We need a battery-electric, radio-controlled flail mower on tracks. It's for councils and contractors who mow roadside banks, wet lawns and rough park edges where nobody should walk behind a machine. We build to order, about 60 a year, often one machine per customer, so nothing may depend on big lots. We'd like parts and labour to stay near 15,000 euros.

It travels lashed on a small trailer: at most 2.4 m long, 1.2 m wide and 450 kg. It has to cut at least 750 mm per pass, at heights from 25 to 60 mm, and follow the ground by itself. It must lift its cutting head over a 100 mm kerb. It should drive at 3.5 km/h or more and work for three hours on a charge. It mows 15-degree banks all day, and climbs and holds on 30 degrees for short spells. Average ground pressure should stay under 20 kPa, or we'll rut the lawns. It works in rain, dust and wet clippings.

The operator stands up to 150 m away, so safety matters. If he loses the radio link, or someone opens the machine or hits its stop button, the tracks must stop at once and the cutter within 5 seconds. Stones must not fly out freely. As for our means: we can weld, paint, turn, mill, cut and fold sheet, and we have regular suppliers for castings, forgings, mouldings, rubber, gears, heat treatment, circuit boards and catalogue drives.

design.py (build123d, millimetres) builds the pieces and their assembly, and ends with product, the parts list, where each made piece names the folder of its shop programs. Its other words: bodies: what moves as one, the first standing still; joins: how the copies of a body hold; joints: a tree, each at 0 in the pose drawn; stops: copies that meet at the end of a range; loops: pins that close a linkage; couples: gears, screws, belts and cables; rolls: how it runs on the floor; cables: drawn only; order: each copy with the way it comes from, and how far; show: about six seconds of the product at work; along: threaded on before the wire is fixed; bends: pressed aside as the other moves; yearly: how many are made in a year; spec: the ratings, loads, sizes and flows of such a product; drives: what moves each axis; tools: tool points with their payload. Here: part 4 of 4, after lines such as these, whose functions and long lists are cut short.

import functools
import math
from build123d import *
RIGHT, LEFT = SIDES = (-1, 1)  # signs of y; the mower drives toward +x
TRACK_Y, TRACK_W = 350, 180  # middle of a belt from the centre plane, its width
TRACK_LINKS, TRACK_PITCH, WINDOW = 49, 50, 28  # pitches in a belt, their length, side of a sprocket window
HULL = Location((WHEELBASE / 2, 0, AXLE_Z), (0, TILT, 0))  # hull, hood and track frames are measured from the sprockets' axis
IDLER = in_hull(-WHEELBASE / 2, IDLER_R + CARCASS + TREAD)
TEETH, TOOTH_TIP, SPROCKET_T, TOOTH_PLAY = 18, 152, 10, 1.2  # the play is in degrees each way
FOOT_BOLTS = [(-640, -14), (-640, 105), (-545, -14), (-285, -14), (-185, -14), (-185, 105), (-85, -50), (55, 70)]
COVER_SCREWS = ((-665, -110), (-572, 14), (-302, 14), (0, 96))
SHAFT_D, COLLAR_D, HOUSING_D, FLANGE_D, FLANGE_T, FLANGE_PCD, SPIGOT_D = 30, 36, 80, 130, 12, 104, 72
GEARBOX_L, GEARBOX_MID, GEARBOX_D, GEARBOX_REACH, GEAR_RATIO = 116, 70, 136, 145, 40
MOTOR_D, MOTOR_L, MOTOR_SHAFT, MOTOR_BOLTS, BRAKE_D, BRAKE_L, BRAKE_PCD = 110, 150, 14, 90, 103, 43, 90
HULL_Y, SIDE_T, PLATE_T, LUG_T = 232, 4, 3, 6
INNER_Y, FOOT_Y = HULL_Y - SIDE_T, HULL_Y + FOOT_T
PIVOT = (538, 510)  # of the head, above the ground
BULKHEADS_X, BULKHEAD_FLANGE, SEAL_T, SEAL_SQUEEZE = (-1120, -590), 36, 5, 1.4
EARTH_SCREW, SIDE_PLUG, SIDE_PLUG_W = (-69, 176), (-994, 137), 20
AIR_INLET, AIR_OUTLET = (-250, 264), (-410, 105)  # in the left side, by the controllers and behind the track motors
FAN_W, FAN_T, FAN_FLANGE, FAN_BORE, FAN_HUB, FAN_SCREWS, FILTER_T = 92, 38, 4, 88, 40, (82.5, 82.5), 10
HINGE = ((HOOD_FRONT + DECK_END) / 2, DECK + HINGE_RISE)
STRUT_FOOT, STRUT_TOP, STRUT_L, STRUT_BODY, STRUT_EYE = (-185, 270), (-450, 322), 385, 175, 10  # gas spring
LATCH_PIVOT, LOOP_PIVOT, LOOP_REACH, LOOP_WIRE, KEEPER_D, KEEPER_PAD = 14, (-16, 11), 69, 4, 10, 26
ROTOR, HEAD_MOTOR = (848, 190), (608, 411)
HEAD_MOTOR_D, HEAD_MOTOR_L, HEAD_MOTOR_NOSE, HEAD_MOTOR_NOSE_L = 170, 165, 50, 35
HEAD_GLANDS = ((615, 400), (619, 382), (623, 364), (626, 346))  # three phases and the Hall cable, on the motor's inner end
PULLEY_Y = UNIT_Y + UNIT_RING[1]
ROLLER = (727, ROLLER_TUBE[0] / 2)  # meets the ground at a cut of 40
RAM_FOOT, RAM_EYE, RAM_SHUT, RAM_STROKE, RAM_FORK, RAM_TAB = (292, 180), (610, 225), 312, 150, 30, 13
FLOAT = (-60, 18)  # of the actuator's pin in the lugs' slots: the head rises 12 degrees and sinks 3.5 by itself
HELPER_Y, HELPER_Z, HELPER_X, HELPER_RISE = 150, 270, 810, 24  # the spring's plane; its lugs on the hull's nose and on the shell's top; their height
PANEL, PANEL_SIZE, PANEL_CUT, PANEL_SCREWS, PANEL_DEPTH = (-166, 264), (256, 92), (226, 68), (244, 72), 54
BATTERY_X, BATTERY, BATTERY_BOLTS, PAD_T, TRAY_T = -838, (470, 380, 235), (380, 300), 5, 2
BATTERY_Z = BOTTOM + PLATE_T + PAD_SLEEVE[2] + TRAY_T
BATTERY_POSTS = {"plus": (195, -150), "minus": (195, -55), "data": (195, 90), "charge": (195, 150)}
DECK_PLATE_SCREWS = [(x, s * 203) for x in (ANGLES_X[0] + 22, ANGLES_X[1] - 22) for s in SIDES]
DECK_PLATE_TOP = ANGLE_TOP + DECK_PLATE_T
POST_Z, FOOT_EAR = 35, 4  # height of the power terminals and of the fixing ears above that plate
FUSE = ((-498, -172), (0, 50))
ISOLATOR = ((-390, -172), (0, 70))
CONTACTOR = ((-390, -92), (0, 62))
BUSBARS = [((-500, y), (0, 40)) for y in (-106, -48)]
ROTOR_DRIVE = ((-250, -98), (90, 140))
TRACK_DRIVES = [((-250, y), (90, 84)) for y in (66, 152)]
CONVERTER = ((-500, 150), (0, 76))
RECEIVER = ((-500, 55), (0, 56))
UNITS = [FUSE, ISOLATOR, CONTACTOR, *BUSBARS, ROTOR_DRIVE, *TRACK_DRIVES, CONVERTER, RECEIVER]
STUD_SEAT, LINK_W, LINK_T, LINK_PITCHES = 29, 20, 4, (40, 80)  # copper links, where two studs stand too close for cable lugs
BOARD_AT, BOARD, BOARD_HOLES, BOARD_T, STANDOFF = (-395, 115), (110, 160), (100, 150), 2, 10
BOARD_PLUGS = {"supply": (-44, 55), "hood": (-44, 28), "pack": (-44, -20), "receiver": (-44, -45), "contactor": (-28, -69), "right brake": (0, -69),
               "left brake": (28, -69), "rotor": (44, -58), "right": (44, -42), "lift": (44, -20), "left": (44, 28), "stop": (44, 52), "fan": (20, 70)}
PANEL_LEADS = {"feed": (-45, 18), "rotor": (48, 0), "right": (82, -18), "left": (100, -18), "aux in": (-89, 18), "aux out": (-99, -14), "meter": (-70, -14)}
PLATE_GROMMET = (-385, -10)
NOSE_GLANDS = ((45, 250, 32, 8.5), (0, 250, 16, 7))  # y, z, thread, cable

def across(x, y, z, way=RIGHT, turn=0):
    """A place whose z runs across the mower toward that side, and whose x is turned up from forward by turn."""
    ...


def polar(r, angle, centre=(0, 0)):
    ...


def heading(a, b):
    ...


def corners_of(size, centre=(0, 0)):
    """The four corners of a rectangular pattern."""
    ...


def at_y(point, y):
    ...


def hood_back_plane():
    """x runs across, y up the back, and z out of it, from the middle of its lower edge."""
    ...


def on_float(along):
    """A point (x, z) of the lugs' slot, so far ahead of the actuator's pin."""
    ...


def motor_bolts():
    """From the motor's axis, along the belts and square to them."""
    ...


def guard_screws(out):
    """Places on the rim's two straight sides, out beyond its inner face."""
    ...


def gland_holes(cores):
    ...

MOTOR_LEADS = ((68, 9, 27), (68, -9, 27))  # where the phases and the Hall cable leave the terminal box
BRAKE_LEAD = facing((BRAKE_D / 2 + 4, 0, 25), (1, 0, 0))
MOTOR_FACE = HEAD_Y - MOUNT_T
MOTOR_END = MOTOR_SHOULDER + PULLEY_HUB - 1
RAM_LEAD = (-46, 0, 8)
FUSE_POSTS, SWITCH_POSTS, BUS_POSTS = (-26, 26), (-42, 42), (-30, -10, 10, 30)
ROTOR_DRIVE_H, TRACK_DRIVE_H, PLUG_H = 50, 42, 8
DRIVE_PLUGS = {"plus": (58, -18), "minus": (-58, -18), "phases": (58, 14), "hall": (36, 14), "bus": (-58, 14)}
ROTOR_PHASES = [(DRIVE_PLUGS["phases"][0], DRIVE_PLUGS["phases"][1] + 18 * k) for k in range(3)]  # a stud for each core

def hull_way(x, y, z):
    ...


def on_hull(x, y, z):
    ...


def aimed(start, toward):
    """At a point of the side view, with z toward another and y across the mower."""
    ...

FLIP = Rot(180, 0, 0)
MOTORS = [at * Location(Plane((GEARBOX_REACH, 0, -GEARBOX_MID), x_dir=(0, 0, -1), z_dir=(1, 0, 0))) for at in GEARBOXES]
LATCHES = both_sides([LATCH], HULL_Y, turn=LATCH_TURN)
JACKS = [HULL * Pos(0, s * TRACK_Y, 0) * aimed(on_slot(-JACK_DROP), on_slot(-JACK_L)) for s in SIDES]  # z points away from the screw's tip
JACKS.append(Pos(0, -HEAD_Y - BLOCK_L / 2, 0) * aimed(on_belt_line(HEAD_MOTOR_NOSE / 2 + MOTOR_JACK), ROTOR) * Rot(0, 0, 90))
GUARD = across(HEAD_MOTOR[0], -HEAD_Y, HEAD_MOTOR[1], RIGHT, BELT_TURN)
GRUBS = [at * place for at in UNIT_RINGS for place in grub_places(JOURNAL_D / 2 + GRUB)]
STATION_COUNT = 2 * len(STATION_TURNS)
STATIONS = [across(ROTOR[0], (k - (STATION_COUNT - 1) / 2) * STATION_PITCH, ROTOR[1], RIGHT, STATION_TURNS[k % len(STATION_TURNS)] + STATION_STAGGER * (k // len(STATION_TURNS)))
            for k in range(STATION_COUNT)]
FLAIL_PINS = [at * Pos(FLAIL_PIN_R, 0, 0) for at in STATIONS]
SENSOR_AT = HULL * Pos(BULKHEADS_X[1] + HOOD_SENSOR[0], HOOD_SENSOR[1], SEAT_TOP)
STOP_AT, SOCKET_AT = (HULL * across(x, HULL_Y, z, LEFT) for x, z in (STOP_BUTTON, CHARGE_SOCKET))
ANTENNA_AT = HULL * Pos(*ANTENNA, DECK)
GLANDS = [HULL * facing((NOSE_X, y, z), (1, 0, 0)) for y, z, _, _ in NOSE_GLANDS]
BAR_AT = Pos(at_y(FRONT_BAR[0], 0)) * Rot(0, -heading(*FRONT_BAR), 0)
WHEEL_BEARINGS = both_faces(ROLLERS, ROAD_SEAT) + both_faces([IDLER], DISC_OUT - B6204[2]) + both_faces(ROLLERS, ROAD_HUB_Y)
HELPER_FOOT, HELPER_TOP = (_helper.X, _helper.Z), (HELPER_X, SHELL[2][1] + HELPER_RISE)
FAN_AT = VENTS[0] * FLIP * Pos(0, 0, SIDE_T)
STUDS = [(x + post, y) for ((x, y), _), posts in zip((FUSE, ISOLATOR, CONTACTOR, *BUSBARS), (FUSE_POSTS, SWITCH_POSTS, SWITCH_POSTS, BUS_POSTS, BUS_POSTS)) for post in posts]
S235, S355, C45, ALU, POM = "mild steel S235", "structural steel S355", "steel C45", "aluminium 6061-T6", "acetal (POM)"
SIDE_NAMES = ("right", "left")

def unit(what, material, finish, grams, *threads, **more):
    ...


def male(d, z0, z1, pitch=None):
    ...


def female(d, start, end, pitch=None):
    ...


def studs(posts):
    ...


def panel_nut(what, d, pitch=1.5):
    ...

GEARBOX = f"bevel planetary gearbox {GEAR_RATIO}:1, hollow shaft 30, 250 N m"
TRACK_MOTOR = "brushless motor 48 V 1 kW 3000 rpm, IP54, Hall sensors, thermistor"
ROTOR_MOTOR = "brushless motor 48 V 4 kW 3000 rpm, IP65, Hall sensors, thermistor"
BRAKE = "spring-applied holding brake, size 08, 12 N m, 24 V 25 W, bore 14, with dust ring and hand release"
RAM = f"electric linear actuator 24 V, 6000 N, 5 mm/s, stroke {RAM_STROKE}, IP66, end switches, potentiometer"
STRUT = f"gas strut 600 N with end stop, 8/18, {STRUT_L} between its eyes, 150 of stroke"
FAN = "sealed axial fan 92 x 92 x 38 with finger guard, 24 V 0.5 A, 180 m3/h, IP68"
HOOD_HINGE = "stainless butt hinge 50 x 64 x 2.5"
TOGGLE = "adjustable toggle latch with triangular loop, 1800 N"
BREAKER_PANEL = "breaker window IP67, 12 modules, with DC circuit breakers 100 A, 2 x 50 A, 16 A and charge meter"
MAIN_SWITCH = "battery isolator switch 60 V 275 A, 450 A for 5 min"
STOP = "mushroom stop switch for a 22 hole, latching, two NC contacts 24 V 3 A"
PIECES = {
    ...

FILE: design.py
    "Track": unit(f"rubber track belt {TRACK_W} wide, {TRACK_LINKS} pitches of {TRACK_PITCH}, with steel clips", "rubber", "#33363a rubber", 7500, flexible=True),
    "V-belt": unit("cogged V-belt AX, 13 x 8, datum length 950", "rubber", "black rubber", 100, flexible=True),
    "Gearbox case": unit(GEARBOX, "aluminium A380", "grey paint", 3400,
                         *[female(10, (*p, 0), (*p, -FLANGE_T)) for p in (polar(FLANGE_PCD / 2, 45 + 90 * k) for k in range(4))],
                         *[female(6, (GEARBOX_REACH, y, z), (GEARBOX_REACH - 12, y, z)) for y, z in corners_of((MOTOR_BOLTS, MOTOR_BOLTS), (0, -GEARBOX_MID))]),
    "Gearbox output": unit(GEARBOX, "case-hardening steel 16MnCr5", "bright steel", 1800),
    "Gearbox input": unit(GEARBOX, "case-hardening steel 16MnCr5", "bright steel", 750),
    "Track motor": unit(TRACK_MOTOR, "aluminium", "aluminium", 3700, *[female(5, (*p, MOTOR_L), (*p, MOTOR_L - 15)) for p in (polar(BRAKE_PCD / 2, a) for a in (60, 180, 300))]),
    "Track motor rotor": unit(TRACK_MOTOR, "steel", "bright steel", 1600),
    "Brake body": unit(BRAKE, "steel", "zinc steel", 1360),
    "Brake disc": unit(BRAKE, "steel", "black", 144),
    "Head motor": unit(ROTOR_MOTOR, "aluminium", "#1d1d20 paint", 11000, *[female(8, (*p, 0), (*p, -18)) for p in motor_bolts()]),
    "Head motor rotor": unit(ROTOR_MOTOR, "steel", "bright steel", 5000, female(10, (0, 0, MOTOR_END), (0, 0, MOTOR_END - 22))),
    "Ram housing": unit(RAM, "aluminium", "aluminium", 1420),
    "Ram rod": unit(RAM, "stainless steel", "chrome", 564),
    "Strut tube": unit(STRUT, S235, "black paint", 125),
    "Strut rod": unit(STRUT, C45, "chrome", 95),
    "Fixed leaf": unit(HOOD_HINGE, "stainless steel 304", "stainless steel", 42),
    "Hood leaf": unit(HOOD_HINGE, "stainless steel 304", "stainless steel", 36),
    "Latch base": unit(TOGGLE, "steel", "zinc steel", 30),
    "Latch lever": unit(TOGGLE, "steel", "zinc steel", 60),
    "Latch loop": unit(TOGGLE, "steel", "zinc steel", 30),
    "Battery": unit("LiFePO4 battery pack 51.2 V 150 Ah, 200 A, 350 A for 30 s, IP67, with BMS protection, thermistors and a fused charging port", "steel", "#23364f paint", 72000,
                    *[female(8, (*p, 0), (*p, 20)) for p in corners_of(BATTERY_BOLTS)]),
    "Main fuse": unit("fuse holder with bolt-down fuse 250 A 80 V", "PA6-GF30 V0", "black plastic", 130, *studs(FUSE_POSTS)),
    "Isolator": unit(MAIN_SWITCH, "PA6-GF30 V0", "black plastic", 320, *studs(SWITCH_POSTS)),
    "Isolator knob": unit(MAIN_SWITCH, "PA6", "red plastic", 25),
    "Contactor": unit("DC contactor 250 A, 400 A for 3 min, 80 V, with precharge, coil 24 V 4 W", "PA6-GF30 V0", "grey plastic", 520, *studs(SWITCH_POSTS)),
    "Busbar": unit("busbar terminal block 300 A, 4 studs M8", "PA6-GF30 V0", "black plastic", 160, *studs(BUS_POSTS)),
    **{name: unit(f"tinned copper link {LINK_W} x {LINK_T}, 300 A, holes for M8 {pitch} apart", "copper", "nickel", grams) for name, pitch, grams in zip(("Short link", "Long link"), LINK_PITCHES, (35, 64))},
    "Rotor controller": unit("brushless motor controller 48 V, 100 A, 200 A peak, with electric braking on a dead enable input", "aluminium", "aluminium", 1700),
    "Track controller": unit("brushless motor controller 48 V, 25 A, 50 A peak", "aluminium", "aluminium", 700),
    "Converter": unit("DC-DC converter 48 V to 24 V 10 A", "aluminium", "aluminium", 300),
    "Receiver": unit("radio receiver module 2.4 GHz 5 V, 200 m, with fail-safe", "ABS", "black plastic", 40),
    "Fan frame": unit(FAN, "PA6-GF30 V0", "black plastic", 130),
    "Fan rotor": unit(FAN, "PA6-GF30 V0", "black plastic", 90),
    "Air filter": unit("louvred fan filter for a 92 fan, with washable mat, IP54", "ABS", "black plastic", 45),
    "Standoff": unit("hexagon standoff M3 x 10, male and female", "brass", "brass", 2, male(3, 0, -5), female(3, (0, 0, STANDOFF), (0, 0, STANDOFF - 7))),
    "Grommet": unit("rubber grommet for a 30 mm hole, 30 x 24, 5 mm panel", "rubber", "black rubber", 4),
    "Panel case": unit(BREAKER_PANEL, "PC", "#d5dadf plastic", 240),
    "Panel lid": unit(BREAKER_PANEL, "PC", "#4a5058 clear", 70),
    "Panel breakers": unit(BREAKER_PANEL, "PA6 V0", "#3a3e42 plastic", 800),
    "Panel meter": unit(BREAKER_PANEL, "ABS", "black plastic", 120),
    "Stop button": unit(STOP, "PA6", "black plastic", 42, male(22, -0.5, -13, 1.5)),
    "Stop button head": unit(STOP, "PA6", "red plastic", 14),
    "Stop button nut": panel_nut("fixing ring M22 x 1.5", 22),
    "Charge socket": unit("charging socket 60 V 40 A with cap, IP67", "PA6 V0", "black plastic", 60, male(32, 0, -14, 1.5)),
    "Charge socket nut": panel_nut("lock nut M32 x 1.5", 32),
    "Antenna": unit("puck antenna 2.4 GHz", "ASA", "black plastic", 45, male(12, 0, -16, 1)),
    "Hood switch": unit("inductive proximity switch M12, 24 V, 4 mm range", "brass", "nickel", 30, male(12, 0, -30, 1)),
    "Panel nut": panel_nut("panel nut M12 x 1", 12, 1),
    "Power gland": unit("sealed gland M32 x 1.5 with an insert for three 8.5 mm cables", "PA6", "black plastic", 32, male(32, 0, -11, 1.5)),
    "Power gland nut": panel_nut("lock nut M32 x 1.5", 32),
    "Signal gland": unit("sealed gland M16 x 1.5 for 7 mm cable", "PA6", "black plastic", 8, male(16, 0, -11, 1.5)),
    "Signal gland nut": panel_nut("lock nut M16 x 1.5", 16),
}


def some(name, count, group=0):
    """The names of count copies of a piece: its first lot of that size, its second, and so on."""
    return [f"{name}-{group * count + k + 1}" for k in range(count)]


def one_of(k, *names):
    return [f"{name}-{k + 1}" for name in names]


ACROSS = (0, 1, 0)
ROLLER_NAMES = ("rear road wheel", "front road wheel", "top roller")
WHEEL_NAMES = [f"{side} {face} {roller}" for side in SIDE_NAMES for roller in ROLLER_NAMES for face in ("outer", "inner")]
SHAFT_END = ("End washer", "End lock washer", "End bolt")
IDLER_PAIR, HUB_BEARING = len(WHEEL_NAMES) // 2, len(WHEEL_NAMES) + 4  # where the idlers' bearings begin, in pairs, and those in the road wheels' hubs
HOOD_WELDED = [*one_of(0, "Hood top", "Hood tail", "Hood back", "Right hood cheek", "Left hood cheek", "Hood lip", "Hood rib", "Hood bow"), *some("Latch keeper", 2), *some("Keeper pad", 2)]

BODIES = {
    "hull": ["Floor-1"],
    **{f"{side} sprocket": [*one_of(k, "Drive shaft", "Drive hub", "Sprocket", "Drive spacer", "Inner spacer", "Outer drive disc", "Inner drive disc",
                                    "Gearbox output", *SHAFT_END), *one_of(k + 2, *SHAFT_END),
                            *some("Drive inner ring", 2, k), *some("Shaft key", 2, k), *some("Disc sleeve", 6, 4 + k), *some("Disc sleeve", 6, 6 + k),
                            *[copy for name in ("Sprocket washer", "Sprocket bolt", "Disc washer", "Sprocket nut") for copy in some(name, 6, k)]] for k, side in enumerate(SIDE_NAMES)},
    **{f"{side} motor": one_of(k, "Track motor rotor", "Gearbox input", "Brake disc") for k, side in enumerate(SIDE_NAMES)},

    **{f"{side} idler": [f"Idler hub-{k + 1}", *some("Idler disc", 2, k), *some("Wheel outer ring", 2, IDLER_PAIR + k), *some("Disc sleeve", 12, k), *some("Disc bolt", 12, k)]
       for k, side in enumerate(SIDE_NAMES)},
    **{name: [*one_of(k, "Road wheel", "Wheel outer ring", "Wheel cap", "Seat ring"), *one_of(HUB_BEARING + k, "Wheel outer ring"), *one_of(len(WHEEL_NAMES) + k, "Seat ring")]
       for k, name in enumerate(WHEEL_NAMES)},
    "hood": [*HOOD_WELDED, *some("Lip plug", 2), *some("Hood leaf", 2), *some("Hinge screw", 4, 1), *some("Hinge nut", 4), "Strut pin-2"],
    "strut rod": ["Strut rod-1"], "strut tube": ["Strut tube-1"], "helper rod": ["Strut rod-2"], "helper tube": ["Strut tube-2"], "fan": ["Fan rotor-1"],
    **{f"{side} latch": [f"Latch lever-{k + 1}"] for k, side in enumerate(SIDE_NAMES)},
    **{f"{side} loop": [f"Latch loop-{k + 1}"] for k, side in enumerate(SIDE_NAMES)},
    "head": [*one_of(0, "Shell", "Right end plate", "Left end plate", "Rear tube", "Front bar", "Motor shelf", "Motor stay", "Stay bolt", "Stay nut", "Right skid", "Left skid", "Curtain",
                     "Curtain strip", "Motor bracket", "Motor roof", "Head motor", "Motor web", "Guard back", "Guard baffle", "Guard rim", "Guard face", "Bearing cap"), *one_of(2, "Jack block", "Jack screw", "Jack nut"),
             "Helper lug-2", "Strut pin-3", *some("Lift lug", 2), *some("Slot cover", 2), *some("Roof screw", 2), *some("Mount nut", 4),
             *[copy for name, count in (("Rear tube plug", 2), ("Bar plug", 2), ("Hanger", 2), ("Pivot boss", 2), ("Pivot bush", 2), ("Skid bolt", 4), ("Skid nut", 4), ("Curtain bolt", 5), ("Curtain nut", 5), ("Rotor bearing housing", 2),
                                        ("Bearing bolt", 8), ("Bearing nut", 8), ("Roller inner ring", 2), ("Roller stub", 2), ("Roller bolt", 2), ("Mount bolt", 4),
                                        ("Head motor bolt", 4), ("V-belt", 2), ("Back screw", 3), ("Guard nut", 4), ("Guard bolt", 4)) for copy in some(name, count)]],
    "ram": one_of(0, "Ram housing", "Ram pin", "Ram nut", "Ram boot"), "ram rod": ["Ram rod-1"], "float": ["Float pin-1", "Ram nut-2", *some("Float bush", 2)],
    "head motor": ["Head motor rotor-1", "Pulley-1", "Pulley key-1", *one_of(4, *SHAFT_END)],
    "rotor": [*one_of(0, "Rotor tube", "Drive stub", "Idle stub"), "Pulley-2", "Pulley key-2", *one_of(5, *SHAFT_END), *some("Grub screw", 4),
              *some("Rotor disc", 2), *some("Rotor bearing ring", 2), *some("Flail lug", 2 * STATION_COUNT),
              *[copy for name in ("Flail bush", "Flail bolt", "Flail nut") for copy in some(name, STATION_COUNT)]],
    **{f"flail {k + 1}": [f"Flail-{k + 1}"] for k in range(2 * STATION_COUNT)},
    "roller": ["Roller tube-1", *some("Roller plug", 2), *some("Roller outer ring", 2)],
}


def joined(how, to, *names):
    return [[name, to, how] for name in names]


HULL_SIDES = ("Right side-1", "Left side-1")
END_PLATES = ("Right end plate-1", "Left end plate-1")
# MAG fillet welds; the hood's seams and the guard's rim are TIG welded and ground.
# The rotor is welded in a jig and straightened; its journals are then ground between its two centres, and it is balanced to G6.3 with its flails on.
# Every screw in a tapped hole is set with medium threadlocker, for which there is no join
JOINS = [
    *[join for side in HULL_SIDES for join in joined("weld", side, "Floor-1", "Nose-1", "Floor beam-1", *some("Bulkhead", 2), *some("Cross angle", 2))],
    *joined("weld", "Floor-1", "Nose-1", "Ram rib-1", "Floor beam-1", "Tail tube-1", *some("Bulkhead", 2), *some("Inner cheek", 2)), ["Ram rib-1", "Floor beam-1", "weld"],
    *joined("weld", "Nose-1", "Helper lug-1", *some("Inner ear", 2)), ["Strut lug-1", "Cross angle-2", "weld"],
    *joined("weld", "Right side-1", "Right fender-1", "Outer cheek-1"), *joined("weld", "Left side-1", "Left fender-1", "Outer cheek-2"),
    *[[f"Hood seal-{k}", f"Bulkhead-{k}", "glue"] for k in (1, 2)], ["Deck seal-1", "Nose-1", "glue"], ["Ram boot-1", "Ram housing-1", "press"],
    *joined("weld", "Hood top-1", "Hood tail-1", "Right hood cheek-1", "Left hood cheek-1", "Hood rib-1", "Hood bow-1"), ["Hood rib-1", "Hood bow-1", "weld"],
    *joined("weld", "Hood tail-1", "Hood back-1", *some("Keeper pad", 2)), ["Hood lip-1", "Hood back-1", "weld"],
    *[[*one_of(k, "Latch keeper", "Keeper pad"), "weld"] for k in (0, 1)],
    *[[bar, plate, "weld"] for k in (0, 1) for bar in some("Frame bar", 2, k) for plate in one_of(k, "Frame foot", "Inner bracket", "Keel")],
    *[[f"Jack block-{k + 1}", plate, "weld"] for k, plate in enumerate((*some("Keel", 2), "Motor bracket-1"))],
    *[join for k in range(len(WHEEL_NAMES)) for join in joined("press", f"Road wheel-{k + 1}", *one_of(k, "Wheel outer ring", "Wheel cap"), *one_of(HUB_BEARING + k, "Wheel outer ring"))],
    *[join for k in (0, 1) for join in (
        *joined("press", f"Idler hub-{k + 1}", *some("Wheel outer ring", 2, IDLER_PAIR + k)), *joined("press", f"Drive shaft-{k + 1}", *some("Drive inner ring", 2, k)),
        *joined("press", f"Bearing housing-{k + 1}", f"Shaft seal-{k + 1}", *some("Drive outer ring", 2, k)),
        [*one_of(k, "Sprocket", "Drive hub"), "weld"],
        [*one_of(k, "Pivot boss", "Hanger"), "weld"], [*one_of(k, "Pivot bush", "Pivot boss"), "press"],
        [f"Roller plug-{k + 1}", "Roller tube-1", "press"], [*one_of(k, "Roller outer ring", "Roller plug"), "press"])],
    *joined("weld", "Shell-1", *END_PLATES, "Rear tube-1", "Helper lug-2", "Motor shelf-1", *some("Lift lug", 2), *some("Hanger", 2)),
    *joined("weld", "Front bar-1", *END_PLATES), *joined("press", "Front bar-1", *some("Bar plug", 2)), *joined("weld", "Motor shelf-1", "Right end plate-1", "Hanger-1", "Motor stay-1"),
    *joined("weld", "Rotor tube-1", *some("Rotor disc", 2), *some("Flail lug", 2 * STATION_COUNT)),
    ["Drive stub-1", "Rotor disc-1", "weld"], ["Idle stub-1", "Rotor disc-2", "weld"],
    *joined("weld", "Motor bracket-1", "Motor web-1", *some("Mount nut", 4)), ["Guard face-1", "Guard rim-1", "weld"], ["Guard baffle-1", "Guard back-1", "weld"],
    *joined("press", "Guard back-1", *some("Guard nut", 4)), ["Bearing cap-1", "Rotor bearing housing-2", "press"],
    *joined("press", "Nose-1", *some("Deck nut", 4), *some("Hatch nut", 4)), *joined("press", "Hood lip-1", *some("Lip plug", 2)), *joined("press", "Rear tube-1", *some("Rear tube plug", 2)),
    *[[f"Side plug-{k + 1}", side, "press"] for k, side in enumerate(HULL_SIDES)],
]


def hinge(name, on, at, axis=ACROSS, **more):
    return {"name": name, "type": "hinge", "on": on, "moves": name, "at": tuple(at), "axis": tuple(axis), **more}


def z_of(place):
    return tuple(Plane(place).z_dir)


def y_of(place, way=1):
    return tuple(Plane(place).y_dir * way)


def head_turn(travel, along=FLOAT[1]):
    """How far the head stands up at this travel of the actuator, whose pin is so far along the slots; at their front end the head hangs on it."""
    pin, ram = on_float(along), RAM_L + travel
    foot, arm = math.dist(PIVOT, RAM_FOOT), math.dist(PIVOT, pin)
    return round(math.degrees(math.acos((foot ** 2 + arm ** 2 - ram ** 2) / (2 * foot * arm))) + heading(PIVOT, RAM_FOOT) - heading(PIVOT, pin), 2)


def helper_travel(turn):
    top = polar(math.dist(PIVOT, HELPER_TOP), heading(PIVOT, HELPER_TOP) + turn, PIVOT)
    return round(math.dist(HELPER_FOOT, top) - math.dist(HELPER_FOOT, HELPER_TOP), 2)


RAM_L, RAM_WAY = math.dist(RAM_FOOT, RAM_EYE), z_of(aimed(RAM_FOOT, RAM_EYE))
LIFT = [round(RAM_SHUT + out - RAM_L, 1) for out in (0, RAM_STROKE)]
LIFT_RANGE = [head_turn(travel) for travel in LIFT]  # 20 to 200 of cutting height, and room to float below the lowest
HEAD_RANGE = [LIFT_RANGE[0], head_turn(LIFT[1], FLOAT[0])]  # a ramp pushes the raised head on, to the slots' rear end
STRUT_OUT = STRUT_L - math.dist(STRUT_FOOT, STRUT_TOP)
_foot, _top = math.dist(HINGE, STRUT_FOOT), math.dist(HINGE, STRUT_TOP)
HOOD_OPEN = round(math.degrees(math.acos((_foot ** 2 + _top ** 2 - STRUT_L ** 2) / (2 * _foot * _top))) - heading(HINGE, STRUT_FOOT) + heading(HINGE, STRUT_TOP), 2)
UNLATCHED = {f"{side} {part}": angle for side in SIDE_NAMES for part, angle in (("latch", 90), ("loop", 100))}

JOINTS = [
    *[joint for k, (s, side) in enumerate(zip(SIDES, SIDE_NAMES)) for joint in (
        hinge(f"{side} sprocket", "hull", on_hull(0, s * TRACK_Y, 0)),
        hinge(f"{side} motor", "hull", MOTORS[k].position, z_of(MOTORS[k])),
        hinge(f"{side} idler", "hull", on_hull(*at_y(IDLER, s * TRACK_Y))),
        hinge(f"{side} latch", "hull", (LATCHES[k] * Pos(0, 0, LATCH_PIVOT)).position, y_of(LATCHES[k]), range=[0, 90], after={f"{side} loop": 100}),
        hinge(f"{side} loop", f"{side} latch", (LATCHES[k] * Pos(at_y(LOOP_PIVOT, 0))).position, y_of(LATCHES[k], -1), slack=True))],
    *[hinge(name, "hull", at.position) for name, at in zip(WHEEL_NAMES, WHEEL_BEARINGS)],
    hinge("hood", "hull", on_hull(*at_y(HINGE, 0)), range=[0, HOOD_OPEN], after=UNLATCHED, holds_by=["Strut tube-1", "Strut rod-1"]),
    hinge("strut rod", "hull", on_hull(*at_y(STRUT_FOOT, 0))),
    {"name": "strut tube", "type": "slide", "on": "strut rod", "moves": "strut tube", "at": on_hull(*at_y(STRUT_FOOT, 0)),
     "axis": z_of(HULL * aimed(STRUT_FOOT, STRUT_TOP)), "range": [0, round(STRUT_OUT, 2)], "after": UNLATCHED},
    hinge("head", "hull", at_y(PIVOT, 0), (0, -1, 0), range=HEAD_RANGE),
    hinge("ram", "hull", at_y(RAM_FOOT, 0)),
    {"name": "lift", "type": "slide", "on": "ram", "moves": "ram rod", "at": at_y(RAM_FOOT, 0), "axis": RAM_WAY, "range": LIFT, "after": {"float.slide": FLOAT[1]}},
    {"name": "float", "type": "turn-slide", "on": "head", "moves": "float", "at": at_y(RAM_EYE, 0), "axis": RAM_WAY, "about": ACROSS,
     "range": list(FLOAT), "after": {"lift": FLOAT[1] + 0.5}, "holds_by": "load"},  # the ground moves it; the head sinks below the tracks only over a hollow
    hinge("helper rod", "head", at_y(HELPER_TOP, HELPER_Y)),
    {"name": "helper tube", "type": "slide", "on": "helper rod", "moves": "helper tube", "at": at_y(HELPER_TOP, HELPER_Y),
     "axis": z_of(aimed(HELPER_TOP, HELPER_FOOT)), "range": [helper_travel(turn) for turn in HEAD_RANGE]},
    hinge("fan", "hull", FAN_AT.position),
    hinge("head motor", "head", at_y(HEAD_MOTOR, -PULLEY_Y), (0, -1, 0)),
    hinge("rotor", "head", at_y(ROTOR, 0), (0, -1, 0)),
    hinge("roller", "head", at_y(ROLLER, 0)),
    *[hinge(f"flail {k + 1}", "rotor", FLAIL_PINS[k // 2].position, slack=True) for k in range(2 * STATION_COUNT)],
]

COUPLES = [
    *[couple for k, side in enumerate(SIDE_NAMES) for couple in (
        {"follows": f"{side} motor", "drive": f"{side} sprocket", "ratio": GEAR_RATIO, "between": one_of(k, "Gearbox input", "Gearbox output"), "unit": True},
        {"follows": f"{side} idler", "drive": f"{side} sprocket", "between": [f"Idler disc-{2 * k + 1}", f"Sprocket-{k + 1}"], "belt": f"Track-{k + 1}"})],
    *[{"follows": name, "drive": f"{SIDE_NAMES[k // 6]} sprocket", "between": [f"Road wheel-{k + 1}", f"Outer drive disc-{k // 6 + 1}"], "belt": f"Track-{k // 6 + 1}"}
      for k, name in enumerate(WHEEL_NAMES)],
    {"follows": "rotor", "drive": "head motor", "between": ["Pulley-2", "Pulley-1"], "belt": "V-belt-1"},
]


# ---- Assembly order
def put(names, way=(0, 0, 1), travel=60, **more):
    return {"put": [names] if isinstance(names, str) else list(names), "from": [round(v, 6) for v in way], "travel": travel, **more}


def led(names, *path, **more):
    """Along several straight moves, from its place outward."""
    return {"put": [names] if isinstance(names, str) else list(names), "path": [[round(v, 3) for v in move] for move in path], **more}


def first(*names):
    return {"put": list(names)}


def group(name, *steps):
    return {"group": name, "steps": list(steps)}


def sideways(name, count, way=1, travel=60):
    """Two steps: that many copies on the right and on the left, from outside (1) or from inside (-1)."""
    return [put(some(name, count, k), (0, way * s, 0), travel) for k, s in enumerate(SIDES)]


UPWARD, DOWNWARD, FORWARD, AFT = (hull_way(*way) for way in ((0, 0, 1), (0, 0, -1), (1, 0, 0), (-1, 0, 0)))

OUT_OF_NOSE = (hull_way(-220, 0, 0), hull_way(0, 0, 250))  # from under the deck


def hull_steps():
    return [first("Floor-1"), put("Ram rib-1", UPWARD), put("Floor beam-1", hull_way(-0.2, 0, 1)), put("Tail tube-1", DOWNWARD), put(some("Bulkhead", 2), UPWARD),
            put("Right side-1", (0, -1, 0)), put("Left side-1", (0, 1, 0)), put(some("Cross angle", 2), UPWARD, 250), put("Strut lug-1", UPWARD, 250),
            group("nose", first("Nose-1"), put(some("Deck nut", 4), DOWNWARD, 20), put(some("Hatch nut", 4), AFT, 20)), put("@nose", FORWARD, 260), put(["Helper lug-1", *some("Inner ear", 2)], FORWARD, 120), put([*some("Inner cheek", 2), *some("Outer cheek", 2)], DOWNWARD),
            put("Right fender-1", (0, -1, 0)), put("Left fender-1", (0, 1, 0))]


def track_steps(k):
    side, out, inward = SIDE_NAMES[k], (0, SIDES[k], 0), (0, -SIDES[k], 0)
    one = lambda name, n=0: f"{name}-{k + n + 1}"
    pair = lambda name, n: f"{name}-{2 * k + n + 1}"
    aft, key_way, wheels, rollers = z_of(MOTORS[k]), (1, 0, 0), [], []
    for n in range(6 * k, 6 * k + 6):
        way, back = (inward, out) if n % 2 else (out, inward)
        wheels += [group(WHEEL_NAMES[n], first(f"Road wheel-{n + 1}"), put(f"Seat ring-{n + 1}", way, 25), put(one_of(len(WHEEL_NAMES) + n, "Seat ring"), back, 15),
                         put(one_of(n, "Wheel inner ring", "Wheel outer ring"), way, 30),
                         put(one_of(len(WHEEL_NAMES) + n, "Wheel spacer"), back, 30), put(one_of(HUB_BEARING + n, "Wheel inner ring", "Wheel outer ring"), back, 30))]
        rollers += [put(f"Wheel spacer-{n + 1}", way, 50), put(f"@{WHEEL_NAMES[n]}", way, 45), *[put(copy, way, 20) for copy in one_of(n, "Wheel washer", "Wheel bolt", "Wheel cap")]]
    return [
        *wheels,
        group(f"{side} idler", first(one("Idler hub")), put(one("Idler axle"), out, 150),
              *[step for n, way in enumerate((out, inward)) for step in (put(one_of(2 * (IDLER_PAIR + k) + n, "Wheel inner ring", "Wheel outer ring"), way, 40), put(pair("Idler disc", n), way, 40),
                                                                         *[put(some(name, 6, 2 * k + n), way, 40) for name in ("Disc sleeve", "Disc bolt")], put(pair("Idler spacer", n), way, 20))]),
        group(f"{side} frame", first(one("Frame foot")), put(some("Frame bar", 2, k), out), put(one("Inner bracket"), out, 200), put(one("Keel"), out, 120), put(one("Jack block"), out),
              put(one("Jack nut"), z_of(JACKS[k]), 30), put(one("Jack screw"), z_of(JACKS[k]), 90), put(some("Wheel axle", 3, k), out, 130), *rollers),
        put(f"@{side} frame", out),
        *[led(bolt, Vector(inward) * 30, hull_way(0, 0, 60 - z), hull_way((-400 if x > BULKHEADS_X[1] else -700) - x, 0, 0), hull_way(0, 0, 350))
          for bolt, (x, z) in zip(some("Foot bolt", len(FOOT_BOLTS), k), FOOT_BOLTS)],  # driven from inside the hull
        group(f"{side} spindle", first(one("Bearing housing")), put(one("Drive shaft"), out, 250),
              put([pair("Drive inner ring", 0), pair("Drive outer ring", 0)], inward, 150), put([pair("Drive inner ring", 1), pair("Drive outer ring", 1)], out, 130),
              put(one("Shaft seal"), out, 110), put(some("Shaft key", 2, k), key_way, 20)),
        led(one_of(k, "Gearbox case", "Gearbox output", "Gearbox input"), (0, -SIDES[k] * 30, 0), hull_way(-200, 0, 55), hull_way(-90, 0, 5), hull_way(0, 0, 400)),
        put(f"@{side} spindle", out, 140), put(some("Housing bolt", 4, k), out, 40),
        *[led(one(name, 2), (0, -SIDES[k] * 30, 0), hull_way(0, 0, 260), *OUT_OF_NOSE) for name in SHAFT_END],
        group(f"{side} motor", first(*one_of(k, "Track motor", "Track motor rotor")), put(one_of(k, "Brake body", "Brake disc"), aft, 40), put(some("Brake screw", 3, k), aft, 60)),
        led(f"@{side} motor", Vector(aft) * 30, hull_way(-95, 0, 0), hull_way(0, 0, 400)), led(some("Motor screw", 4, k), Vector(aft) * 220, hull_way(0, 0, 400)),
        group(f"{side} drive wheel", first(one("Drive hub")), *[put(copy, out, 100) for copy in one_of(k, "Sprocket", "Drive spacer", "Outer drive disc")],
              *[put(copy, inward) for copy in one_of(k, "Inner spacer", "Inner drive disc")], put(some("Disc sleeve", 6, 4 + k), out, 30), put(some("Disc sleeve", 6, 6 + k), inward, 30),
              *[put(some(name, 6, k), out, 150) for name in ("Sprocket washer", "Sprocket bolt")], *[put(some(name, 6, k), inward, 30) for name in ("Disc washer", "Sprocket nut")]),
        put(f"@{side} drive wheel", out, 160), *[put(one(name), out, 50) for name in SHAFT_END],
        # The endless belt is hung over drive wheel and rollers while the idler is out. The idler is laid into its slack loop,
        # and drawn back to its hole with the top roller let in; the jack screw then tensions the belt.
        put(one("Track"), out, 260), put(f"@{side} idler", out, 200), *[put(pair(name, 1), inward, 30) for name in ("Idler washer", "Idler bolt")],
        put(one("Outer bracket"), out), put(pair("Idler washer", 0), out, 20), put([*some("Bracket bolt", 2, k), pair("Idler bolt", 0)], out, 40),
        put(some("Cover sleeve", len(COVER_SCREWS), k), out, 40), put(one("Track cover"), out, 40), put(some("Cover screw", len(COVER_SCREWS), k), out, 40)]


def rotor_steps():
    steps = [first("Rotor tube-1"), *sideways("Rotor disc", 1), put("Drive stub-1", (0, -1, 0)), put("Idle stub-1", (0, 1, 0))]
    radial = [tuple(Plane(at).x_dir) for at in STATIONS]
    steps += [put(some("Flail lug", 2, k), way, 40) for k, way in enumerate(radial)]
    for k, way in enumerate(radial):
        steps += [group(f"flail pair {k + 1}", first(f"Flail bush-{k + 1}"), put(f"Flail-{2 * k + 1}", (0, -1, 0), 20), put(f"Flail-{2 * k + 2}", (0, 1, 0), 20)),
                  put(f"@flail pair {k + 1}", way, 50), led(f"Flail bolt-{k + 1}", (0, -41, 0), Plane(STATIONS[k]).y_dir * -60, Vector(way) * 120), led(f"Flail nut-{k + 1}", (0, 18, 0), Plane(STATIONS[k]).y_dir * 60, Vector(way) * 120)]
    return steps


def head_steps():
    right, left, down, ahead, jack_way = (0, -1, 0), (0, 1, 0), (0, 0, -1), (1, 0, 0), z_of(JACKS[2])
    guard_ways = [z_of(GUARD * at) for at in guard_screws(0)]
    return [
        *[group(f"{side} hanger", first(f"Hanger-{k + 1}"), put(f"Pivot boss-{k + 1}", left)) for k, side in enumerate(SIDE_NAMES)],
        first("Shell-1"), put("Right end plate-1", right), put("Left end plate-1", left), put(["Rear tube-1", "Helper lug-2", *some("Lift lug", 2)], (-1, 0, 0.5), 80),
        put("@right hanger", (-1, 0, 0.5), 80), put("@left hanger", (-1, 0, 0.5), 80), put("Motor shelf-1", (-1, 0, 0), 90), put("Motor stay-1"), put("Front bar-1", ahead, 120),
        *sideways("Pivot bush", 1), *sideways("Rear tube plug", 1), put(some("Bar plug", 2), -Plane(BAR_AT).x_dir, 20),
        *sideways("Bearing bolt", 4, -1), group("flail rotor", *rotor_steps()), put("@flail rotor", down, 350), *sideways("Slot cover", 1, travel=100),
        *[put(one_of(k, "Rotor bearing housing", "Rotor bearing ring"), (0, s, 0), 100) for k, s in enumerate(SIDES)],
        *sideways("Bearing nut", 4), *[led(f"Grub screw-{k + 1}", Vector(z_of(at)) * 7, (0, SIDES[k // 2] * 40, 0)) for k, at in enumerate(GRUBS)], put("Bearing cap-1", left),
        group("gauge roller", first("Roller tube-1"), *sideways("Roller plug", 1), *[put(one_of(k, "Roller inner ring", "Roller outer ring"), (0, s, 0)) for k, s in enumerate(SIDES)],
              *sideways("Roller stub", 1), put("Right skid-1", right), put("Left skid-1", left), *sideways("Roller bolt", 1)),
        put("@gauge roller", down, 120), *[led(some("Skid bolt", 2, k), (0, -s * 27, 0), (40, 0, -100)) for k, s in enumerate(SIDES)], *sideways("Skid nut", 2, travel=30),
        put("Curtain-1", ahead, 20), put("Curtain strip-1", ahead, 20), put(some("Curtain bolt", 5), ahead, 30), put(some("Curtain nut", 5), (-1, 0, 0), 15),
        group("motor mount", first("Motor bracket-1"), put(some("Mount nut", 4), travel=20), put("Motor web-1", left, 160), put("Jack block-3", right),
              put(["Head motor-1", "Head motor rotor-1"], left, 270), put(some("Head motor bolt", 4), right), put("Motor roof-1"), put(some("Roof screw", 2), right, 20)),
        put("@motor mount", (-0.5, 0, 1), 100), put(some("Mount bolt", 4), down, 260), put("Stay bolt-1", left, 120), led("Stay nut-1", (0, -20, 0), (-100, 0, 0)),
        group("guard back", first("Guard back-1"), put("Guard baffle-1", right), *[put(f"Guard nut-{k + 1}", [-v for v in way], 15) for k, way in enumerate(guard_ways)]),
        put("@guard back", right, 110), put(some("Back screw", 3), right), put("Jack nut-3", jack_way, 20), put("Jack screw-3", jack_way, 90),
        put(some("Pulley key", 2), jack_way, 15), put(some("Pulley", 2), right),
        *[put(some(name, 2, 2), right) for name in SHAFT_END],
        {"put": some("V-belt", 2), "in_place": "wound"},  # endless: slipped over the pulleys with the motor slid in; it is then jacked out and its bolts are tightened
        group("belt guard", first("Guard rim-1"), put("Guard face-1", right)), put("@belt guard", right, 120),
        *[put(f"Guard bolt-{k + 1}", way, 20) for k, way in enumerate(guard_ways)]]


def electric_steps():
    return [
        group("controllers", first("Controller plate-1"), put("Grommet-1", UPWARD, 15), put(["Isolator-1", "Isolator knob-1"], UPWARD),
              put([*one_of(0, "Main fuse", "Contactor", "Rotor controller", "Converter", "Receiver"), *some("Busbar", 2), *some("Track controller", 2), *some("Standoff", 6)], UPWARD),
              put(some("Unit screw", 2 * len(UNITS)), UPWARD, 80), put([*some("Short link", 2), "Long link-1"], UPWARD), put(some("Stud nut", len(STUDS)), UPWARD),
              put("Supervisor board-1", UPWARD), put(some("Board screw", 6), UPWARD)),
        put("@controllers", UPWARD, 250), put(some("Plate screw", 4), UPWARD, 30),
        led(["Fan frame-1", "Fan rotor-1"], hull_way(0, 0, 160)), put("Air filter-1", (0, 1, 0), 20),
        *[led(some("Filter nut", 2, k), hull_way(s * 20, 0, 0), hull_way(0, 0, 160)) for k, s in enumerate(SIDES)], put(some("Filter screw", 4), (0, 1, 0), 30),
        put("Earth screw-1", (0, -1, 0), 20), led("Earth nut-1", (0, 20, 0), hull_way(0, 0, 90), *OUT_OF_NOSE),
        put(["Stop button-1", "Stop button head-1"], (0, 1, 0)), put("Charge socket-1", (0, 1, 0)), led(["Stop button nut-1", "Charge socket nut-1"], (0, -110, 0), *OUT_OF_NOSE),
        put(["Antenna-1", "Hood switch-1"], UPWARD), led("Panel nut-1", hull_way(0, 0, -20), *OUT_OF_NOSE), led("Panel nut-2", hull_way(0, 0, -45), hull_way(60, 0, 0), hull_way(0, 0, 150)),
        put(["Power gland-1", "Signal gland-1"], FORWARD, 30), led(["Power gland nut-1", "Signal gland nut-1"], hull_way(-30, 0, 0), hull_way(0, 0, 65), *OUT_OF_NOSE),
        put(some("Battery pad", 2), UPWARD, 400), put(some("Pad sleeve", 4), UPWARD, 400), put("Battery tray-1", UPWARD, 400), put("Battery-1", UPWARD, 400), put(some("Battery bolt", 4), DOWNWARD, 40)]


def hood_steps():
    back = z_of(HULL * Location(hood_back_plane()))
    return [
        *[led(some("Latch nut", 2, k), (0, -s * 10, 0), hull_way(0, 0, 380)) for k, s in enumerate(SIDES)],
        put(some("Hood seal", 2), UPWARD), led("Deck seal-1", hull_way(0, 0, -4), hull_way(-40, 0, 0), hull_way(0, 0, 80)),
        group("hood", first("Hood top-1"), put("Hood tail-1", AFT), put("Hood back-1", back), put("Hood lip-1", back), put("Right hood cheek-1", (0, -1, 0)),
              put("Left hood cheek-1", (0, 1, 0)), put("Hood bow-1", DOWNWARD), put("Hood rib-1", DOWNWARD), *sideways("Keeper pad", 1), *sideways("Latch keeper", 1),
              *sideways("Lip plug", 1), put(["Strut tube-1", "Strut rod-1"], (0, -1, 0), 30), put("Strut pin-2", (0, -1, 0), 40),
              *[put(one_of(k, "Fixed leaf", "Hood leaf"), UPWARD) for k in (0, 1)], put(some("Hinge screw", 4, 1), UPWARD), put(some("Hinge nut", 4), DOWNWARD, 150)),
        put("@hood", hull_way(-0.3, 0, 1), 300), put(some("Hinge screw", 4), UPWARD), put("Strut pin-1", (0, -1, 0), 280),  # through the breakers' opening
        put(one_of(0, "Panel case", "Panel lid", "Panel breakers", "Panel meter"), (0, -1, 0), 70), put(some("Panel screw", 4), (0, -1, 0), 30),
        *[led(one_of(k, "Latch base", "Latch lever", "Latch loop"), Plane(LATCHES[k]).x_dir * 3.5, (0, s * 60, 0)) for k, s in enumerate(SIDES)], *sideways("Latch screw", 2)]


ORDER = [
    *hull_steps(), put(some("Tail sleeve", 2), DOWNWARD), *sideways("Tail bolt", 1), *sideways("Tail nut", 1, -1, 30), *sideways("Side plug", 1, travel=20),
    put("Air filter-2", (0, 1, 0), 20), put(some("Filter screw", 4, 1), (0, 1, 0), 30), led(some("Filter nut", 4, 1), (0, -20, 0), hull_way(0, 0, 320)),
    led(["Ram housing-1", "Ram rod-1"], Vector(RAM_WAY) * 22, hull_way(0, 0, -21), Vector(RAM_WAY) * 240),
    led("Ram pin-1", (0, -58, 0), hull_way(0, 0, 260), *OUT_OF_NOSE), led("Ram nut-1", (0, 20, 0), hull_way(0, 20, 260), *OUT_OF_NOSE),
    group("hatch", first("Ram hatch-1"), put("Ram boot-1", FORWARD, 20)), put("@hatch", RAM_WAY, 220), put(some("Hatch screw", 4), FORWARD, 20),
    *track_steps(0), *track_steps(1),
    *electric_steps(),
    group("head", *head_steps(), *sideways("Pivot sleeve", 1), *[led(f"Float bush-{k + 1}", (0, -s * 12, 0), (0, 0, -100)) for k, s in enumerate(SIDES)]),
    put("@head", RAM_WAY, 200),
    *sideways("Pivot bolt", 1, travel=62), *sideways("Pivot nut", 1, -1, 30),
    # The helper spring is pinned at its full length while the head is hoisted; the head is then let down to the actuator.
    led(["Strut tube-2", "Strut rod-2"], (0, -30, 0), (40, 0, 300)), led(some("Strut pin", 2, 1), (0, -60, 0), (60, 0, 450)),
    put("Float pin-1", (0, -1, 0), 90), put("Ram nut-2", (0, 1, 0), 20),
    *hood_steps(),
]

# ---- Cables
def spot(place):
    """Where a place lies in the hull's own measures."""
    return tuple((HULL.inverse() * place).position)


def cable(d, colour, *corners):
    """Runs from corner to corner, in the hull's measures, with bends of 3.3 diameters. A fourth entry names a body other than the hull."""
    points, bodies = [Vector(on_hull(*c[:3])) for c in corners], [c[3] if len(c) > 3 else "hull" for c in corners]
    ways = [(b - a).normalized() for a, b in zip(points, points[1:])]
    through = [(bodies[0], points[0], ways[0])]
    for body, p, a, b in zip(bodies[1:], points[1:], ways, ways[1:]):
        reach = 3.3 * d * math.tan(math.radians(a.get_angle(b) / 2))
        through += [(body, p - a * reach, a), (body, p + b * reach, b)]
    through.append((bodies[-1], points[-1], ways[-1]))
    return {"d": d, "finish": f"{colour} rubber", "through": [[body, [round(v, 2) for v in p], [round(v, 4) for v in way]] for body, p, way in through]}


def stud(unit, x):
    return unit[0][0] + x, unit[0][1], DECK_PLATE_TOP + POST_Z + 1


def socket(unit, at, height):
    return unit[0][0] + at[0], unit[0][1] + at[1], DECK_PLATE_TOP + height


def pack(name, rise=20):
    return BATTERY_X + BATTERY_POSTS[name][0], BATTERY_POSTS[name][1], BATTERY_Z + BATTERY[2] + rise


def board(name):
    return socket((BOARD_AT,), BOARD_PLUGS[name], STANDOFF + BOARD_T)


def breaker(name):
    return PANEL[0] + PANEL_LEADS[name][0], PANEL_DEPTH + 3 - HULL_Y, PANEL[1] + PANEL_LEADS[name][1]


def controller(which, name):
    unit, height = (ROTOR_DRIVE, ROTOR_DRIVE_H) if which == "rotor" else (TRACK_DRIVES[SIDE_NAMES.index(which)], TRACK_DRIVE_H)
    return socket(unit, DRIVE_PLUGS[name], height + PLUG_H)


def up(end, z):
    """Out of a socket and straight up to the height z."""
    return end, (*end[:2], z)


def down(end, z):
    return up(end, z)[::-1]


def out_of(place, length, *body):
    return [(*spot(place * Pos(0, 0, z)), *body) for z in (0, length)]


def motor_lead(k, row, length):
    """The lower (0) or upper (1) lead of a track motor."""
    return out_of(sorted((MOTORS[k] * Pos(p) * FLIP for p in MOTOR_LEADS), key=lambda at: at.position.Z)[row], length)


def to_head(k, hole, bow, *slack):
    """Through a gland's hole in the nose, in a slack bow that reaches so far ahead, and through the hanger's window to the motor's entry k."""
    motor_end = across(*at_y(HEAD_GLANDS[k], HEAD_MOTOR_L + 18 - MOTOR_FACE), LEFT)
    return [spot(hole * Pos(0, 0, -75)), spot(hole * Pos(0, 0, bow)), *slack, *out_of(motor_end, 110, "head")[::-1]]


PLUS_BUS, MINUS_BUS = ([stud(bar, x) for x in BUS_POSTS] for bar in BUSBARS)
CONVERTER_PLUGS = [socket(CONVERTER, (x, 20), 32 + PLUG_H) for x in (-22, 0, 22)]
RECEIVER_PLUGS = [socket(RECEIVER, (x, 0), 20 + PLUG_H) for x in (-18, 18)]
CORE_HOLES = sorted((GLANDS[0] * Pos(p) for p in gland_holes(len(ROTOR_PHASES))), key=lambda at: -at.position.Z)
PACK_LEAD, ROTOR_LEAD, PHASE_LEAD, TRACK_LEAD, AUX_LEAD = 13, 9.5, NOSE_GLANDS[0][3], 5, 3.5  # 50, 25, 16, 6 and 2.5 mm2
PHASE_BOWS, HALL_BOW = (150, 140, 155), 90

# Rails
#   51.2 V from the pack, 200 A and 350 A for 30 s: 250 A fuse, isolator, contactor, plus busbar, then a breaker for each controller;
#   50 mm2 and copper links up to the breakers. All drives draw 139 A at their rated loads and 268 A at their peaks together;
#   the supervisor reads the pack's current, and after 10 s above 200 A it slows the tracks.
#   51.2 V, 6 A ahead of the contactor: 16 A breaker, converter.
#   24 V, 10 A from the converter, 9.5 A at most: lift actuator (5 A, limited to 6.5), two brakes (2.1 A), fan (0.5 A), contactor coil (0.2 A), board and hood switch (0.2 A).
#   5 V, 0.5 A on the supervisor board: processor, CAN bus, receiver, the actuator's potentiometer.
# Loads and inputs
#   Rotor motor, 85 A and 170 A peak: rotor controller, 100 A breaker; three single cores of 16 mm2 through the large gland, Hall sensors and thermistor through the small one.
#   Each track motor, 23 A and 46 A peak: its own controller, 50 A breaker; 3 x 6 mm2 and a cable for Hall sensors and thermistor.
#   Each brake: a transistor on the supervisor board, two cores through the plate's grommet; it closes when they are dead.
#   Lift actuator: two relays on the supervisor board, and a transistor that starts it softly and limits its current; five cores, with its potentiometer.
#   Fan: on with the 24 V rail. Its 90 m3/h through the filters keep the bay 17 K above the air at the drives' 750 W of rated losses, and blow dust out of the hood's gaps.
#   Controllers: CAN bus and an enable wire from the supervisor board; the pack's management: CAN bus. Receiver: serial input; its antenna stands on the deck.
#   Stop button, two channels, stop category 1: each contact drives a relay, and the relays' contacts lie in series in the feed of brakes, lift and enable wires.
#   The tracks stop at once, and the rotor's controller brakes its 0.1 kg m2 into the pack at 12.7 N m, in 2.5 s. A timer on the board drops the contactor after 4 s.
#   Hood switch: an input of the supervisor board. On an open hood or a lost radio link it drops the same two relays.
#   Charging socket: 2 x 6 mm2 to the pack's fused charging port.
# The cables end in ring lugs and plugs, and are tied down every 150; lugs, plugs and ties are left off
CABLES = [
    cable(PACK_LEAD, "red", pack("plus", 13), (-600, -157, 219), (-560, -172, 206), stud(FUSE, FUSE_POSTS[0])),
    cable(PACK_LEAD, "red", *up(PLUS_BUS[1], 282), (breaker("feed")[0], -128, 282), breaker("feed")),
    cable(PACK_LEAD, "black", pack("minus", 13), (-600, -52, 219), (-565, -48, 206), MINUS_BUS[0]),
    # Rotor
    cable(ROTOR_LEAD, "red", breaker("rotor"), (breaker("rotor")[0], -116, 264), *down(controller("rotor", "plus"), 264)),
    cable(ROTOR_LEAD, "black", MINUS_BUS[3], (-410, -48, 206), (-362, -52, 262), *down(controller("rotor", "minus"), 262)),
    *[cable(PHASE_LEAD, "black", *up(socket(ROTOR_DRIVE, at, ROTOR_DRIVE_H + PLUG_H), 306 - 10 * k), *to_head(k, hole, PHASE_BOWS[k])) for k, (at, hole) in enumerate(zip(ROTOR_PHASES, CORE_HOLES))],
    cable(7, "grey", *up(controller("rotor", "hall"), 322), (-100, -84, 322), *to_head(3, GLANDS[1], HALL_BOW, (150, -70, 190))),
    cable(4, "violet", *up(board("rotor"), 210), (-340, -24, 210), (-334, -62, 244), *down(controller("rotor", "bus"), 244)),
    # Tracks
    cable(TRACK_LEAD, "red", breaker("right"), (-84, -150, 246), (-84, -120, 200), (-84, 20, 200), (-150, 48, 240), *down(controller("right", "plus"), 240)),
    cable(TRACK_LEAD, "red", breaker("left"), (-66, -150, 246), (-66, -120, 200), (-66, 134, 200), (-150, 134, 240), *down(controller("left", "plus"), 240)),
    cable(TRACK_LEAD, "black", MINUS_BUS[2], (-490, 16, 206), (-440, 18, 226), (-360, 18, 226), *down(controller("right", "minus"), 244)),
    cable(TRACK_LEAD, "black", MINUS_BUS[1], (-510, 10, 206), (-470, 30, 260), *down(controller("left", "minus"), 260)),
    cable(10, "orange", *motor_lead(0, 0, 66), (-105, -90, 140), (-105, 80, 140), (-105, 80, 256), *down(controller("right", "phases"), 256)),
    cable(10, "orange", *motor_lead(1, 0, 66), (-105, 90, 80), (-105, 166, 150), (-105, 166, 256), *down(controller("left", "phases"), 256)),
    cable(5, "grey", *motor_lead(0, 1, 40), (-126, -90, 155), (-126, 94, 155), (-126, 94, 266), *down(controller("right", "hall"), 266)),
    cable(5, "grey", *motor_lead(1, 1, 40), (-126, 90, 90), (-126, 182, 160), (-126, 182, 244), (-185, 186, 244), *down(controller("left", "hall"), 244)),

    *[cable(4, "violet", *up(board(side), 238), *down(controller(side, "bus"), 238)) for side in SIDE_NAMES],
    *[cable(4, "grey", *out_of(MOTORS[k] * Pos(0, 0, MOTOR_L) * BRAKE_LEAD, 50), (PLATE_GROMMET[0] + 5 * s, PLATE_GROMMET[1], 110),
            (PLATE_GROMMET[0] + 5 * s, PLATE_GROMMET[1], 200), *down(board(f"{side} brake"), 200)) for k, (s, side) in enumerate(zip(SIDES, SIDE_NAMES))],
    # Lift
    cable(7, "black", *out_of(aimed(RAM_FOOT, RAM_EYE) * Pos(RAM_LEAD) * FLIP, 52, "ram"), (-146, 0, 120), (-146, 111, 130), (-146, 111, 230), (-290, 111, 230), *down(board("lift"), 230)),
    # Low-voltage supply, safety and radio
    cable(AUX_LEAD, "red", *up(stud(ISOLATOR, SWITCH_POSTS[1]), 282), (-300, -158, 282), (breaker("aux in")[0], -158, 282), breaker("aux in")),
    cable(AUX_LEAD, "red", breaker("aux out"), (breaker("aux out")[0], -158, 250), (-545, -150, 262), (-545, 130, 262), *down(CONVERTER_PLUGS[0], 250)),
    cable(AUX_LEAD, "black", breaker("meter"), (breaker("meter")[0], -146, 250), (-330, -140, 244), (-470, -128, 244), *down(MINUS_BUS[3], 244)),
    cable(AUX_LEAD, "black", *up(MINUS_BUS[0], 245), (-536, 100, 245), *down(CONVERTER_PLUGS[1], 245)),
    cable(5, "black", *up(CONVERTER_PLUGS[2], 230), *down(board("supply"), 230)),
    cable(3, "black", *out_of(FAN_AT * Pos(0, 0, FAN_T), 14), *down(board("fan"), AIR_INLET[1])),
    cable(4, "grey", *up(board("contactor"), 248), *down(socket(CONTACTOR, (0, 0), 62), 248)),
    cable(5, "yellow", *out_of(STOP_AT * Pos(0, 0, -47) * FLIP, 35), (-95, 150, 292), *down(board("stop"), 292)),
    cable(4, "grey", *out_of(SENSOR_AT * Pos(0, 0, -40) * FLIP, 68), *down(board("hood"), 234)),
    cable(4, "violet", *up(pack("data"), 254), *down(board("pack"), 254)),
    cable(4, "grey", *up(RECEIVER_PLUGS[1], 216), *down(board("receiver"), 216)),
    cable(3, "black", *out_of(ANTENNA_AT * Pos(0, 0, -16) * FLIP, 24), *down(RECEIVER_PLUGS[0], 308)),
    cable(9, "black", *out_of(SOCKET_AT * Pos(0, 0, -36) * FLIP, 46), *down(pack("charge"), 272)),
    cable(4, "green", at_y(EARTH_SCREW, 10 - INNER_Y), (-130, -212, 178), (*DECK_PLATE_SCREWS[2], DECK_PLATE_TOP + 3)),  # bonds the plate to the hull
]

product = {
    "name": "Sarancha tracked flail mower",
    "yearly": 60,
    "pieces": PIECES,
    "bodies": BODIES,
    "joins": JOINS,
    "joints": JOINTS,
    "loops": [{"between": ["ram rod", "float"], "at": at_y(RAM_EYE, 0), "axis": ACROSS},
              {"between": ["helper tube", "hull"], "at": at_y(HELPER_FOOT, HELPER_Y), "axis": ACROSS},
              {"between": ["strut tube", "hood"], "at": on_hull(*at_y(STRUT_TOP, 0)), "axis": ACROSS}],
    "stops": [{"joint": "hood", "at": 0, "between": ["Hood back-1", "Floor-1"]}, {"joint": "hood", "at": HOOD_OPEN, "between": ["Strut tube-1", "Strut rod-1"]},
              *[{"joint": "float.slide", "at": end, "between": ["Float bush-1", "Lift lug-1"]} for end in FLOAT]],
    "bends": [["Ram boot-1", part] for part in ("Ram hatch-1", "Nose-1")],
    "couples": COUPLES,
    # 1 kW at 3000 rpm is 3.2 N m; through 40:1 at 90% that is 115 N m at 75 rpm, or 4.1 km/h. The flails' tips run at 47 m/s.
    # The helper spring lightens the roller to 900 N, and leaves it on the ground down a slope of 30 degrees.
    # The lift has no brake of its own; its self-locking screw holds the head
    "drives": [*[{"joint": f"{side} sprocket", "by": one_of(k, "Track motor", "Track motor rotor"), "rated": 115, "peak": 230, "speed": 450, "brake": True} for k, side in enumerate(SIDE_NAMES)],
               {"joint": "lift", "by": ["Ram housing-1", "Ram rod-1"], "rated": 6000, "peak": 6000, "speed": 5, "brake": True},
               {"joint": "head motor", "by": ["Head motor-1", "Head motor rotor-1"], "rated": 12.7, "peak": 25, "speed": 18000}],
    "tools": [{"on": "Rotor tube-1", "at": at_y(ROTOR, 0), "payload_kg": 0}],
    "cables": CABLES,
    "order": ORDER,
    "rolls": {"along": [1, 0, 0], "wheels": [["roller", "Roller tube-1"]]},
    "show": [{"move": {"lift": LIFT[1], "float.slide": FLOAT[1]}, "seconds": 1},
             {"move": {"lift": 0, "float.slide": 0, "head motor": 720}, "seconds": 1},
             {"move": {"roll": TEETH * TRACK_PITCH, "right sprocket": 360, "left sprocket": 360, "head motor": 3240}, "seconds": 2.8, "steady": True},
             {"move": {"right sprocket": 480, "left sprocket": 240, "head motor": 3600, "lift": LIFT[1] / 2, "float.slide": FLOAT[1]}, "seconds": 1.2}],
    "spec": {"grams": 350000, "volts": 51.2, "watts": 2300, "run_hours": 3,
             "work": [{"drive": "lift", "by": "motor", "out": "head", "travel": LIFT_RANGE[1] - LIFT_RANGE[0], "newtons": 450000, "rated": 6000}],
             "loads": [*[{"joint": f"{side} sprocket", "newton_metres": 230} for side in SIDE_NAMES], {"joint": "rotor", "newton_metres": 25}]},
}
